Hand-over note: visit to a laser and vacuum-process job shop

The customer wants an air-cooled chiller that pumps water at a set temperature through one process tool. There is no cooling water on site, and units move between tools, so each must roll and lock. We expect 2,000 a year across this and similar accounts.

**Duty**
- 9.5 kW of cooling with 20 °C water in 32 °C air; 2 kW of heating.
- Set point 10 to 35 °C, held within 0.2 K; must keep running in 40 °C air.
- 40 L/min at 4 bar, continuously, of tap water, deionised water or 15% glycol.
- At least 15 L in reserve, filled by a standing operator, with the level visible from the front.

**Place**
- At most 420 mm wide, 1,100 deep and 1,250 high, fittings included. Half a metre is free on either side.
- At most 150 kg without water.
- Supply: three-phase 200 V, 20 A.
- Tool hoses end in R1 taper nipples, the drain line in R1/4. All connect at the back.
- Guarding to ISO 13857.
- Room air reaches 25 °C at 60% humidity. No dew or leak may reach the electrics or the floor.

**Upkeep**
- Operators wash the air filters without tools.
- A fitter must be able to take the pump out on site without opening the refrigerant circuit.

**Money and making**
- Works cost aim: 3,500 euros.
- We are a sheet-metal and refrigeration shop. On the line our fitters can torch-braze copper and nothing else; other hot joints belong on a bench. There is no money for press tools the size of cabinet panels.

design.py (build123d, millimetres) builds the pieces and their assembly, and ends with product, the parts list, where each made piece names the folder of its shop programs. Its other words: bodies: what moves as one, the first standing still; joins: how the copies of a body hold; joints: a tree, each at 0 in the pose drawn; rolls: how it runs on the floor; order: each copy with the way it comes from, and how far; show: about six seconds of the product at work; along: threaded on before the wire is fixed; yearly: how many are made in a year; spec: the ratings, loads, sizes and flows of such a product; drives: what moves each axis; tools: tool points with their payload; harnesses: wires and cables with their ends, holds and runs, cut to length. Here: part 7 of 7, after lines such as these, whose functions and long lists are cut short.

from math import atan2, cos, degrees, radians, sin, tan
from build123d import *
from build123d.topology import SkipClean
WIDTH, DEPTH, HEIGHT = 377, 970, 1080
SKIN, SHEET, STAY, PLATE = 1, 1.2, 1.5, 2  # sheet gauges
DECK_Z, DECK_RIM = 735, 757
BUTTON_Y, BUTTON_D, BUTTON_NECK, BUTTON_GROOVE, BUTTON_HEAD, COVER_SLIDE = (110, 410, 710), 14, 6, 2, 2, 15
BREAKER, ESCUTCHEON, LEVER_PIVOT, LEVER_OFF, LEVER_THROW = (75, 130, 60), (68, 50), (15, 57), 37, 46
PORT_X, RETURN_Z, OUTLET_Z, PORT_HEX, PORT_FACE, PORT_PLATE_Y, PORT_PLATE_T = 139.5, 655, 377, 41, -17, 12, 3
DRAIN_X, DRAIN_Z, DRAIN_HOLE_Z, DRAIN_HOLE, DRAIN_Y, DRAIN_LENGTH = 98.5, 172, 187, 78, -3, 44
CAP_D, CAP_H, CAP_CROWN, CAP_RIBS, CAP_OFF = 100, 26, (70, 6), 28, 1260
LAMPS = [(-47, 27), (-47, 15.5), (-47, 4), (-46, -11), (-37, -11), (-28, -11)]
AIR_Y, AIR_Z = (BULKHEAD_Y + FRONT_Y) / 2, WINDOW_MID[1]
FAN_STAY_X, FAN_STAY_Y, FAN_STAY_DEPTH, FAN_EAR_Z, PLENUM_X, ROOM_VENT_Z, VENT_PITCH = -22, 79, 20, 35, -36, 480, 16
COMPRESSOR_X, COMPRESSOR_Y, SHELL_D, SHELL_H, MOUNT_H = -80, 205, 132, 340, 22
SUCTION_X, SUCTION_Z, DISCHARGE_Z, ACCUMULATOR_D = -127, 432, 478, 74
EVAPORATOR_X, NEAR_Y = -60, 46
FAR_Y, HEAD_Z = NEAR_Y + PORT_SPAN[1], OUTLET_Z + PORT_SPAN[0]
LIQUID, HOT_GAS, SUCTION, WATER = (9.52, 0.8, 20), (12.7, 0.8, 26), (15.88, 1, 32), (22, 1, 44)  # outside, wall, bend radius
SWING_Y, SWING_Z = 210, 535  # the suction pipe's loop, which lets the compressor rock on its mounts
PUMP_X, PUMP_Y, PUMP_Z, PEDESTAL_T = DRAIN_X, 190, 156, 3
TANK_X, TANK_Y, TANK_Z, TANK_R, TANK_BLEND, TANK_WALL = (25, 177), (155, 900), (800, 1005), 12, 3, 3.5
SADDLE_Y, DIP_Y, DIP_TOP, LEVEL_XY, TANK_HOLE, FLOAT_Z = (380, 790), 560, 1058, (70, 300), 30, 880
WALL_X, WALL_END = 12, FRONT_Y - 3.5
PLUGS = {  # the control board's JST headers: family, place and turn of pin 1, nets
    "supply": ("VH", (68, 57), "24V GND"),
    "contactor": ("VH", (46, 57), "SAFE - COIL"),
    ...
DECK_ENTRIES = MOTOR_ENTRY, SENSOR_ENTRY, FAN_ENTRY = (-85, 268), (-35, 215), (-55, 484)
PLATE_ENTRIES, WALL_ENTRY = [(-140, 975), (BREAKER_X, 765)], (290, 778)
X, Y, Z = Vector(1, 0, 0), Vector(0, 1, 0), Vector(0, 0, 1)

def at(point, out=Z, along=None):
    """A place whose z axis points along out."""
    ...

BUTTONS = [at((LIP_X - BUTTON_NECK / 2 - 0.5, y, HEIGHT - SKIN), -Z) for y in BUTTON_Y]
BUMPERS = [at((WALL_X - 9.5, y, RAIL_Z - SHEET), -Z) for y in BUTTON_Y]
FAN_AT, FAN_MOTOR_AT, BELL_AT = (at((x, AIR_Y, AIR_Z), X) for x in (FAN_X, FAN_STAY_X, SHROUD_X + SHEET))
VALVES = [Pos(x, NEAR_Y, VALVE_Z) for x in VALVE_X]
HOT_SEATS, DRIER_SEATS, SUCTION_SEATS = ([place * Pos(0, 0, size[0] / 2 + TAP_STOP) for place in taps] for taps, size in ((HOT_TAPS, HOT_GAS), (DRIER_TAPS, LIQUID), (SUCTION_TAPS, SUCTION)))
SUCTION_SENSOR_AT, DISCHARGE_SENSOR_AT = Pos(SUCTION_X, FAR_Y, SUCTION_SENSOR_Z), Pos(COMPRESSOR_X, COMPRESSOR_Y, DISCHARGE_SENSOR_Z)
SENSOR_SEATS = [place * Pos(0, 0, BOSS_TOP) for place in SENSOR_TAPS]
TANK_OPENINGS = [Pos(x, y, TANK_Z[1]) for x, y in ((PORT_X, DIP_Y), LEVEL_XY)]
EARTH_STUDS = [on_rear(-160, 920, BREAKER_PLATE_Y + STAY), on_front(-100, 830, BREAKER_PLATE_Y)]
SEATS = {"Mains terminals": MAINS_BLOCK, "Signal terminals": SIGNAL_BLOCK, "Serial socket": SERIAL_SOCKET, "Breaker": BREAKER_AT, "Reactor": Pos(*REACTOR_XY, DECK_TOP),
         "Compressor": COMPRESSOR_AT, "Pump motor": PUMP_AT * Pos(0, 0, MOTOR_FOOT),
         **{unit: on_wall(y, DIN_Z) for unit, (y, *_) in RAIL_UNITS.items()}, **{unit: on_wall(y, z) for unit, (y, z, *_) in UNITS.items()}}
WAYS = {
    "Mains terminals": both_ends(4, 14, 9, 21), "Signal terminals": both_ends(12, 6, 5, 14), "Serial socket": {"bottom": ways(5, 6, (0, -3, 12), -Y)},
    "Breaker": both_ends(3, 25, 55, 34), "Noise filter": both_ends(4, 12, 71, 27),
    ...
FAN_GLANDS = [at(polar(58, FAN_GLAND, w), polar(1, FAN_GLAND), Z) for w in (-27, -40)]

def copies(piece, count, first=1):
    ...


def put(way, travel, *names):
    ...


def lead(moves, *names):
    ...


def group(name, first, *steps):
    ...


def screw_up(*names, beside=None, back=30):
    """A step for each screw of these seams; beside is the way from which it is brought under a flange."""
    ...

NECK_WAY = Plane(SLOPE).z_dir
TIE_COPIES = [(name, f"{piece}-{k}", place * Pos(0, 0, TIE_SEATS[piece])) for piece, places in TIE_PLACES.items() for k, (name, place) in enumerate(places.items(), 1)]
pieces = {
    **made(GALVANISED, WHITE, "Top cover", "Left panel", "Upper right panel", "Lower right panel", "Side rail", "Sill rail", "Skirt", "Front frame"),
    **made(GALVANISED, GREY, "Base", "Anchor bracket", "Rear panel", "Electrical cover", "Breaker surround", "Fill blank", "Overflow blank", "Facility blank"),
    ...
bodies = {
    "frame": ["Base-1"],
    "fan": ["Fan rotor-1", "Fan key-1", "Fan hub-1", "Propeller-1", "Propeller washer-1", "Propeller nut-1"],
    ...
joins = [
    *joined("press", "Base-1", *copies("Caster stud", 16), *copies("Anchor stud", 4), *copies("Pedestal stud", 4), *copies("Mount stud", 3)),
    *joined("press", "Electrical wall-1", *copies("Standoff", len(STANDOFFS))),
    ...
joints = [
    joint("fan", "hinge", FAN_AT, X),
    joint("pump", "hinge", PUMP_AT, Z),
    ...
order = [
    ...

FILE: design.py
    put(-X, 40, "@lower right panel"), *screw_up("right foot", "right middle", "right front"),
    put(-X, 40, "Upper right panel-1"), *screw_up("right seam"), put(-X, 25, "Handle-3", "Handle-4"),
    put(Y, 60, "Skirt-1"), *screw_up("skirt front", "skirt side"), put(Y, 70, "Front cover-1"), *screw_up("front cover"),
    group("display", ["Display board-1"], put(NECK_WAY, 10, "Large readout-1", "Small readout-1", *copies("Lamp", len(LAMPS)))),
    group("bezel", ["Bezel-1"], put(NECK_WAY, 10, "Overlay-1"), put(-NECK_WAY, 30, "Key mat-1"), put(-NECK_WAY, 30, "@display"), put(-NECK_WAY, 10, *copies("Display screw", 4)),
          put(-NECK_WAY, 30, *copies("Bezel stay", 2)), put(-NECK_WAY, 15, *copies("Boss screw", 4))),
    put(NECK_WAY, 80, "@bezel"), *screw_up("bezel"),
    *screw_up("right bezel stay", beside=60 * Z + 35 * X, back=160), *screw_up("left bezel stay", beside=60 * Z - 35 * X, back=160),
    put(NECK_WAY, 35, "Neck seal-1"), put(Z, 15, *copies("Cover bumper", len(BUMPERS))),
    group("top cover", ["Top cover-1"], put(-Z, 15, *copies("Cover button", len(BUTTONS)))), lead([-COVER_SLIDE * Y, 30 * Z], "@top cover"), *screw_up("top cover"),
    group("cap", ["Fill cap-1"], put(-NECK_WAY, 30, "Cap gasket-1")), put(NECK_WAY, 30, "@cap"),

    group("filter", ["Filter frame-1"], put(X, 10, "Filter grid-1"), put(X, 10, "Filter mesh-1"), put(X, 10, *copies("Filter magnet", 4))), put(-X, 30, "@filter"),
    *[step for name in ("lower grille", "upper grille") for step in (group(name, bodies[name][:1], put(-Y, 40, *bodies[name][1:])), put(Y, 60, f"@{name}"))],
]


# ======== Wiring
# Supplies
#   200 V three-phase, 15 A: the user's cable, lower rear grommet, mains terminals, breaker 30 A, noise filter, contactor, rail terminals; 6 mm2
#   200 V, 3 A: two phases ahead of the contactor, through the 6 A fuses, for the fan and the power supply
#   24 V, 3 A: power supply; 12 V, 1 A and 5 V, 0.4 A: converters on the control board
#   Earth: mains terminals to a stud of their own, and from the second stud through the filter and the rail terminals to every unit and motor
#   Painted panels are earthed through their screws, on lands that are masked from the powder
#   The rail terminals are PE PE F1 F2 T1 T2 T3 PE; each has four entries on one bar, so none is bridged, and the three for PE meet through the rail
# Loads and inputs, each with its drive and harness
#   Compressor, 3 kW, and pump motor, 1.1 kW: their inverters, commanded over RS-485; Motors
#   Fan motor, 400 W: its own driver, with 0 to 10 V from the control board and a tacho line back; it stands at 0 V, and can run on after a high-pressure trip; Fan
#   Contactor coil, 24 V: relay on the control board in series with the high-pressure switch; Contactor coil
#   Two valve coils, pressure switch, three pressure sensors, outlet Pt100, two thermistors: control board; Machine room
#   The discharge thermistor slows the compressor at 105 C and stops it at 115 C
#   Return Pt100 and level switch: control board; Tank
#   Serial socket, and signal terminals with the remote stop: control board; User signals

EARTH = "green-yellow"


def terminals(unit, side, first=1, last=None, by="ferrule"):
    """A harness's end on some terminals of a row; its pins count from 1."""
    planes = [Plane(SEATS[unit] * way) for way in WAYS[unit][side][first - 1:last]]
    return {"on": f"{unit}-1", "by": by, "at": list((planes[0].origin + planes[-1].origin) / 2), "out": list(planes[0].z_dir), "row": list(planes[0].x_dir),
            "pins": {str(k): list(plane.origin) for k, plane in enumerate(planes, 1)}}


def plug(name):
    return {"board": "Control board-1", "ref": f"J{list(PLUGS).index(name) + 1}"}


def flying_lead(copy, place, height=0):
    return {"on": copy, "by": "lead", "at": list((place * Pos(0, 0, height)).position), "out": list(Plane(place).z_dir)}


def lug(k):
    face = EARTH_STUDS[k - 1] * Pos(0, 0, STAY)
    return {"on": f"Earth stud-{k}", "by": "ring M5", "at": list(face.position), "out": [0, 0, -1], "row": list(Plane(face).z_dir)}


def tied(d, *names):
    """Ties that hold a bundle of diameter d on the mounts of these names."""
    return {name: fork((seat * Pos(0, 0, d / 2)).position, Plane(seat).x_dir, tie=copy) for name, copy, seat in TIE_COPIES if name in names}


def fork(point, along, **tie):
    return {"at": list(point), "along": list(along), **tie}


def wires(a, b, nets, size, colours, amps=0.01, first=1):
    """Pin for pin, from the pin first at a and from pin 1 at b."""
    return [[net, f"{a}.{first + k}", f"{b}.{k + 1}", f"{size} {colour}", 0 if net == "PE" else amps] for k, (net, colour) in enumerate(zip(nets.split(), colours.split()))]


def phases(a, b, nets, amps, size="6 mm2"):
    return wires(a, b, nets, f"{size} 600 V", f"red white black {EARTH}", amps)


def signals(name, b, first, colours, amps=0.01, size="AWG24"):
    """Wires from a plug of the control board, with the nets of its pins."""
    return wires(name, b, " ".join(PLUGS[name][2].split()[first - 1:]), size, colours, amps, first)


def cable(kind, a, b, nets, colours, amps=0.01):
    return {"kind": kind, "from": a, "to": b, "cores": [[net, str(k), str(k), colour, 0 if net == "PE" else amps] for k, (net, colour) in enumerate(zip(nets.split(), colours.split()), 1)]}


def run(*via, **more):
    return {"via": [list(stop) if isinstance(stop, tuple) else stop for stop in via], **more}


def harness(name, ends, runs, conductors, holds=None, cables=()):
    return {"name": name, "after": "Top rail-1", "ends": ends, "holds": holds or {}, "runs": runs, "wires": conductors, "cables": list(cables)}


def link(name, a, b, via, conductors, holds=None):
    """A harness of one run."""
    return harness(name, {"a": a, "b": b}, [run("a", *via, "b", **({"cover": "ties"} if len(conductors) > 1 else {}))], conductors, holds)


harnesses = [
    link("Main earth", terminals("Mains terminals", "top", 4), lug(1), [65], wires("a", "b", "PE", "6 mm2", EARTH)),
    link("Breaker feed", terminals("Mains terminals", "top", 1, 3), terminals("Breaker", "top"), [80, "breaker feed", 140, (-100, 58, 968), (-55, 56, 970)],
         phases("a", "b", "L1 L2 L3", 15), tied(10, "breaker feed")),
    link("Filter feed", terminals("Breaker", "bottom"), terminals("Noise filter", "bottom", 1, 3), [105, (-43, 60, 780), (-43, 90, 765), "filter feed", 67],
         phases("a", "b", "L1 L2 L3", 15), tied(10, "filter feed")),
    link("Filter earth", lug(2), terminals("Noise filter", "bottom", 4), [95, (-95, 105, 785), "filter earth", 100, (-25, 172, 774)],
         wires("a", "b", "PE", "6 mm2", EARTH), tied(5, "filter earth")),
    link("Contactor feed", terminals("Noise filter", "top", 1, 3), terminals("Contactor", "top"), [110, (-16, 152, 1015), "contactor feed", 90, (-38, 230, 1035)],
         phases("a", "b", "L1 L2 L3", 15), tied(10, "contactor feed")),
    link("Rail earth", terminals("Noise filter", "top", 4), terminals("Rail terminals", "top", 1, 1), [110, (-8, 183, 1000), "earth 1", 101, "earth 2", 75],
         wires("a", "b", "PE", "6 mm2", EARTH), tied(5, "earth 1", "earth 2")),
    link("Fuse feed", terminals("Contactor", "tap", 2), terminals("Fuse holder", "top"), [90, (-24, 267, 1035)], phases("a", "b", "L2 L3", 3)),
    harness("Distribution", {"contactor": terminals("Contactor", "bottom"), "fuses": terminals("Fuse holder", "bottom"), "fused": terminals("Rail terminals", "bottom", 3, 4),
                             "switched": terminals("Rail terminals", "bottom", 5, 7)},
            [run("contactor", 150, (-40, 250, 895), (-10, 300, 892), "distribution", 120, (-4, 415, 903), "switched", cover="ties"),
             run("fuses", 80, (-18, 298, 908), "distribution"), run("distribution", 90, (-4, 398, 914), "fused")],
            phases("contactor", "switched", "T1 T2 T3", 14) + phases("fuses", "fused", "F1 F2", 3, "0.75 mm2"), tied(11, "distribution")),
    link("Supply feed", terminals("Rail terminals", "top", 2, 4), terminals("Power supply", "top"), [140, (-12, 400, 1025), (-50, 355, 1035)],
         wires("a", "b", "PE F1 F2", "0.75 mm2 600 V", f"{EARTH} red white", 0.5)),
    link("Compressor feed", terminals("Rail terminals", "top", 5, 8), terminals("Compressor inverter", "top"), [135, (-4, 445, 1038), "feed 1", 140, "feed 2", 142, (-40, 715, 1042)],
         phases("a", "b", "T1 T2 T3 PE", 10), tied(12, "feed 1", "feed 2")),
    link("Pump feed", terminals("Rail terminals", "second top", 5, 8), terminals("Pump inverter", "top"), [125, (-22, 455, 1022), "pump feed", 135, (-42, 575, 1005)],
         phases("a", "b", "T1 T2 T3 PE", 4), tied(12, "pump feed")),
    link("DC link", terminals("Compressor inverter", "link"), terminals("Reactor", "top"), [115, (-75, 845, 888)], phases("a", "b", "P1 P2", 13)),
    harness("Motors", {"drive 1": terminals("Compressor inverter", "bottom"), "drive 2": terminals("Pump inverter", "bottom"),
                       "compressor": terminals("Compressor", "cover", by="spade 6.3"), "pump": terminals("Pump motor", "box")},
            [run("drive 1", 100, (-92, 718, 760), "motors 1", 137, "motors 2", 101, "motors 3", 103, "motors 4", 145, (-88, 288, 760), (*MOTOR_ENTRY, DECK_Z), (-73, 277, 708), "drop 1", 127, "drop 2",
                 120, (-54, 282, 490), "compressor", cover="braid"),
             run("drive 2", 100, (-92, 580, 768), "motors 2", cover="braid"), run("drop 1", 128, (-25, 283, 632), "drop 3", 115, (14, 275, 532), "pump", cover="braid")],
            phases("drive 1", "compressor", "U1 V1 W1 PE", 12, "2.5 mm2") + phases("drive 2", "pump", "U2 V2 W2 PE", 4.5, "1.5 mm2"),
            {**tied(10, "motors 1", "drop 2", "drop 3"), **tied(12.5, "motors 2", "motors 3", "motors 4", "drop 1")}),
    harness("Fan", {"fused": terminals("Rail terminals", "second bottom", 2, 4), "fan": plug("fan"), "power": flying_lead("Fan motor-1", FAN_MOTOR_AT * FAN_GLANDS[0], 6),
                    "speed": flying_lead("Fan motor-1", FAN_MOTOR_AT * FAN_GLANDS[1], 6)},
            [run("fused", 125, (-24, 425, 918), (-18, 470, 922), "fan feed", 270, (-58, 481, 810), (FAN_ENTRY[0] - 3, FAN_ENTRY[1] - 3, DECK_Z), "upper", 116, "lower", 110, (-44, 522, 508), "power"),
             run("fan", 150, (-40, 487, 758), (FAN_ENTRY[0] + 3, FAN_ENTRY[1] + 3, DECK_Z), "upper"), run("lower", 110, (-55, 524, 508), "speed")], [],
            {**tied(6, "fan feed"), **{name: fork((FAN_STAY_X - FAN_STAY_DEPTH + 7, AIR_Y - FAN_STAY_Y - 23.5, z), Z, tie="Fan stay-1") for name, z in (("upper", 665), ("lower", 550))}},
            [cable("3x0.75 cable", "fused", "power", "PE F1 F2", f"{EARTH} brown blue", 2.5), cable("3x0.25 cable", "fan", "speed", PLUGS["fan"][2], "yellow white blue")]),
    harness("24 V", {"supply": plug("supply"), "output": terminals("Power supply", "bottom", 2)}, [run("supply", 85, (-50, 350, 880), "output", cover="twisted")],
            signals("supply", "output", 1, "red black", 1.5, "0.75 mm2")),
    link("Contactor coil", plug("contactor"), terminals("Contactor", "coil"), [95, (-36, 352, 868), "coil", 135, (-50, 248, 890)],
         [["SAFE", "a.1", "b.1", "0.5 mm2 blue", 0.25], ["COIL", "a.3", "b.2", "0.5 mm2 white", 0.25]], tied(3.5, "coil")),
    harness("Inverter bus", {"inverters": plug("inverters"), "drive 1": terminals("Compressor inverter", "bus"), "drive 2": terminals("Pump inverter", "bus")},
            [run("inverters", 125, (-70, 503, 838), "y", 125, (-106, 515, 935), "shelf", 100, "drive 1", cover="twisted"), run("y", 65, (-103, 515, 910), "drive 2", cover="twisted")],
            signals("inverters", "drive 1", 1, "white blue black") + signals("inverters", "drive 2", 4, "white blue black"),
            {"y": fork((-98, 505, 880), Z), "shelf": fork((-112, 575, 942.5), Y, by="tape", on="Pump inverter-1")}),
    # The display's plug goes in when the bezel is fitted
    harness("Display", {"display": plug("display"), "panel": {"board": "Display board-1", "ref": "J1"}},
            [run("display", 148, (-42, 525, 780), (-20, 568, 764), "display 1", 101, "display 2", 101, "display 3", 135, (3, 843, 782), "display 4",
                 285, (-5, 850, 925), (-60, 880, 945), (-95, 850, 980), "panel")], [],
            tied(5.5, "display 1", "display 2", "display 3", "display 4"), [cable("7x0.14 screened cable", "display", "panel", PLUGS["display"][2], "red black green yellow grey pink blue", 0.2)]),
    harness("Machine room",
            {**{name: plug(name) for name in ("water", "gas", "valves", "pressure switch")},
             "cut-out": flying_lead("Pressure switch-1", HOT_SEATS[0], 50), "high": flying_lead("Gas pressure sensor-1", HOT_SEATS[1], 56),
             "low": flying_lead("Gas pressure sensor-2", SUCTION_SEATS[0], 56), "cold": flying_lead("Suction sensor-1", SUCTION_SENSOR_AT * at((0, 0, 5), Y), SUCTION[0] / 2 + 6),
             "hot": flying_lead("Discharge sensor-1", DISCHARGE_SENSOR_AT * at((0, 0, 5), Y), HOT_GAS[0] / 2 + 6),
             "Pt100": flying_lead("Water sensor-1", SENSOR_SEATS[0], 19), "head": flying_lead("Water pressure sensor-1", SENSOR_SEATS[1], 47),
             **{f"coil {k}": flying_lead(f"Valve coil-{k}", place * Pos(0, -23), 40) for k, place in enumerate(VALVES, 1)}},
            [run("water", 80, (-40, 445, 755), "y1", 75, "sensors 1", 62, "sensors 2", 100, (-35, 232, 756), (*SENSOR_ENTRY, DECK_Z), "y2", 65, (-35, 182, 710), "under", cover="spiral"),
             run("gas", 50, "y1"), run("valves", 80, (-32, 380, 756), "sensors 1"), run("pressure switch", 60, (-28, 364, 755), "sensors 1"),
             run("y2", 90, (-28, 212, 692), (-10, 242, 690), "y3", 90, (-8, 242, 622), "cut-out", cover="sleeve"), run("y3", 45, "high", cover="sleeve"),
             run("y3", 100, (-22, 260, 625), "thermistor", 125, (-45, 266, 535), (-75, 250, 520), "hot", cover="sleeve"),
             run("under", 85, (-48, 124, 724), "gas side", 85, (-124, 108, 725), "valve side", 150, (-127, 28, 700), "y4", cover="spiral"),
             run("y4", 75, "coil 1", cover="sleeve"), run("y4", 75, "coil 2", cover="sleeve"),
             run("gas side", 130, (-135, 126, 700), "upper leg", 95, "lower leg", 85, (-134, 135, 490), "cold", cover="sleeve"),
             run("gas side", 120, (-150, 140, 724), (-168, 152, 705), "low", cover="sleeve"),
             run("under", 50, (-28, 134, 725), "water side", 88, (46, 134, 725), "water drop", 125, (58, 76, 712), (50, 66, 670), "elbow", 95, "inlet", 145, (50, 90, 480), "Pt100", cover="sleeve"),
             run("inlet", 110, (76, 88, 500), "head", cover="sleeve")],
            signals("water", "Pt100", 1, "red white white") + signals("water", "head", 4, "red yellow black") + signals("gas", "high", 1, "red yellow black")
            + signals("gas", "low", 4, "red green black") + signals("gas", "cold", 7, "black black") + signals("gas", "hot", 9, "brown brown")
            + signals("pressure switch", "cut-out", 1, "blue blue", 0.25)
            + signals("valves", "coil 1", 1, "grey orange red yellow black", 0.5) + signals("valves", "coil 2", 6, "grey orange red yellow black", 0.5),
            {**tied(10, "sensors 1", "sensors 2", "under"), **tied(8, "gas side", "valve side"), **tied(5.5, "water side", "water drop"), **tied(4, "thermistor"),
             "inlet": fork((PUMP_X - 12, NEAR_Y + 16, 546), Z, tie="Inlet lagging-1"),
             "elbow": fork((48, NEAR_Y + 20, HEAD_Z), Z, by="tape", on="Inlet lagging-1"),
             **{name: fork((SUCTION_X - 16, 132, z), Z, by="tape", on="Suction lagging-1") for name, z in (("upper leg", HEAD_Z), ("lower leg", SWING_Z))},
             "y1": fork((-45, 405, 752), Y), "y2": fork((-35, 208, 716), Y + 2 * Z), "y3": fork((-8, 246, 670), Z), "y4": fork((-127, 23, 605), Z)}),
    harness("Tank", {"tank": plug("tank"), "Pt100": flying_lead("Water sensor-2", SENSOR_SEATS[2], 19), "level": flying_lead("Level switch-1", TANK_OPENINGS[1], 15)},
            [run("tank", 149, (-24, 333, 768), (-10, 297, 778), (WALL_X, *WALL_ENTRY), (27, 272, 774), "wet side", 105, "tank foot", 115, "hose", 100, "rise",
                 111, "bend", 145, (124, 150, 1048), "run", 125, (85, 285, 1052), "level", cover="sleeve"),
             run("rise", 140, (100, 125, 925), (65, 108, 938), "Pt100", cover="sleeve")],
            signals("tank", "Pt100", 1, "red white white") + signals("tank", "level", 4, "black black"),
            {**tied(5, "wet side", "tank foot"), "hose": fork((PORT_X, FAR_Y + 25.5, 795), Z, tie="Hose lagging-2"),
             **{name: fork((PORT_X, FAR_Y + 20, z), Z, tie="Dip lagging-1") for name, z in (("rise", 890), ("bend", 1000))},
             "run": fork((PORT_X - 19, 220, DIP_TOP), Y, by="tape", on="Dip lagging-1")}),
    harness("User signals", {"signals": plug("signals"), "serial": plug("serial"), "contacts": terminals("Signal terminals", "bottom"), "socket": terminals("Serial socket", "bottom")},
            [run("signals", 110, (-32, 325, 822), (-15, 292, 836), "board side", 265, (-40, 220, 842), (-125, 125, 850), "riser", 120, (-140, 115, 955), (-140, 90, 975), "y", 45, "contacts", cover="ties"),
             run("serial", 120, (-28, 322, 795), (-12, 292, 828), "board side", cover="twisted"), run("y", 125, (-100, 72, 1003), (-50, 78, 1005), "socket", cover="twisted")],
            signals("signals", "contacts", 1, "white brown green yellow grey pink blue violet orange white black red", 0.5) + signals("serial", "socket", 1, "green yellow black white blue"),
            {**tied(7.5, "board side", "riser"), "y": fork((-135, 72, 985), Z - Y)}),
]

product = {
    "name": "Circulating-fluid thermo chiller",
    "yearly": 2000,
    "pieces": pieces,
    "bodies": bodies,
    "joins": joins,
    "joints": joints,
    "drives": [
        {"joint": "fan", "by": ["Fan motor-1", "Fan rotor-1"], "rated": 2.7, "peak": 4, "speed": 8400, "brake": False},
        {"joint": "pump", "by": ["Pump motor-1", "Pump rotor-1"], "rated": 3, "peak": 6, "speed": 21000, "brake": False},
        {"joint": "compressor", "by": ["Compressor-1", "Compressor rotor-1"], "rated": 5.3, "peak": 9, "speed": 32400, "brake": False},
        *[{"joint": name, "by": [f"Expansion valve-{k}", f"Valve needle-{k}"], "rated": 60, "peak": 80, "speed": 0.5, "brake": True} for k, name in ((1, "cooling valve"), (2, "heating valve"))],
    ],
    "tools": [{"on": "Tank-1", "at": [sum(TANK_X) / 2, sum(TANK_Y) / 2, TANK_Z[0] + TANK_WALL], "payload_kg": 18}],  # the water that it carries
    "rolls": {"along": [0, 1, 0], "wheels": [[f"wheel {k}", f"Caster wheels-{k}"] for k in range(1, 5)]},
    "harnesses": harnesses,
    "order": order,
    "show": [
        {"move": {"roll": 120}, "seconds": 1},
        {"move": {"brake 1": 20, "brake 2": 20, "cap": CAP_OFF, "filter": 150, "lower grille": 100, "upper grille": 100, "drain": 90}, "seconds": 1.2},
        {"move": {"cap": 0, "filter": 0, "lower grille": 0, "upper grille": 0, "drain": 0, "float": 10}, "seconds": 1.2},
        {"move": {"breaker": LEVER_THROW}, "seconds": 0.4},
        {"move": {"fan": 1440, "pump": -2880, "compressor": 3600, "cooling valve": 1, "heating valve": -1}, "seconds": 2.6, "steady": True},
    ],
    "spec": {
        "size": [WIDTH, None, None],
        "grams": 130000,
        "volts": 200, "watts": 4600, "bar": 5, "range_c": [5, 40],
        "wetted": ["Tank-1", "Pump casing-1", "Pump head-1", "Pump shaft-1", "Impeller-1", "Water plate-1", "Outlet pipe-1", "Return pipe-1", "Port-1", "Port-2", "Suction hose-1"],
        "meets": ["tap water", "deionised water", "ethylene glycol 15%"],
        # The refrigerant's 41.5 bar holds for the high side; behind the valves it is 26 at most
        "flows": [{"of": "water", "bar": 5, "in": [PORT_X, PORT_FACE + 5, RETURN_Z], "out": [PORT_X, PORT_FACE + 5, OUTLET_Z]},
                  {"of": "R410A refrigerant", "bar": 41.5, "in": [COMPRESSOR_X, COMPRESSOR_Y, DISCHARGE_Z + 20], "out": [SUCTION_X, FAR_Y, SUCTION_Z + 20]}],
        "loads": [{"in": "Pump head-1", "bar": 6}, {"in": "Discharge pipe-1", "bar": 41.5}, {"in": "Rear header-2", "bar": 41.5}],
        "mates": [["Port-1", "Rc1", [PORT_X, PORT_FACE, RETURN_Z], [0, -1, 0]], ["Port-2", "Rc1", [PORT_X, PORT_FACE, OUTLET_Z], [0, -1, 0]],
                  ["Drain valve-1", "Rc1/4", [DRAIN_X, DRAIN_Y - DRAIN_LENGTH / 2, DRAIN_Z], [0, -1, 0]]],
    },
}
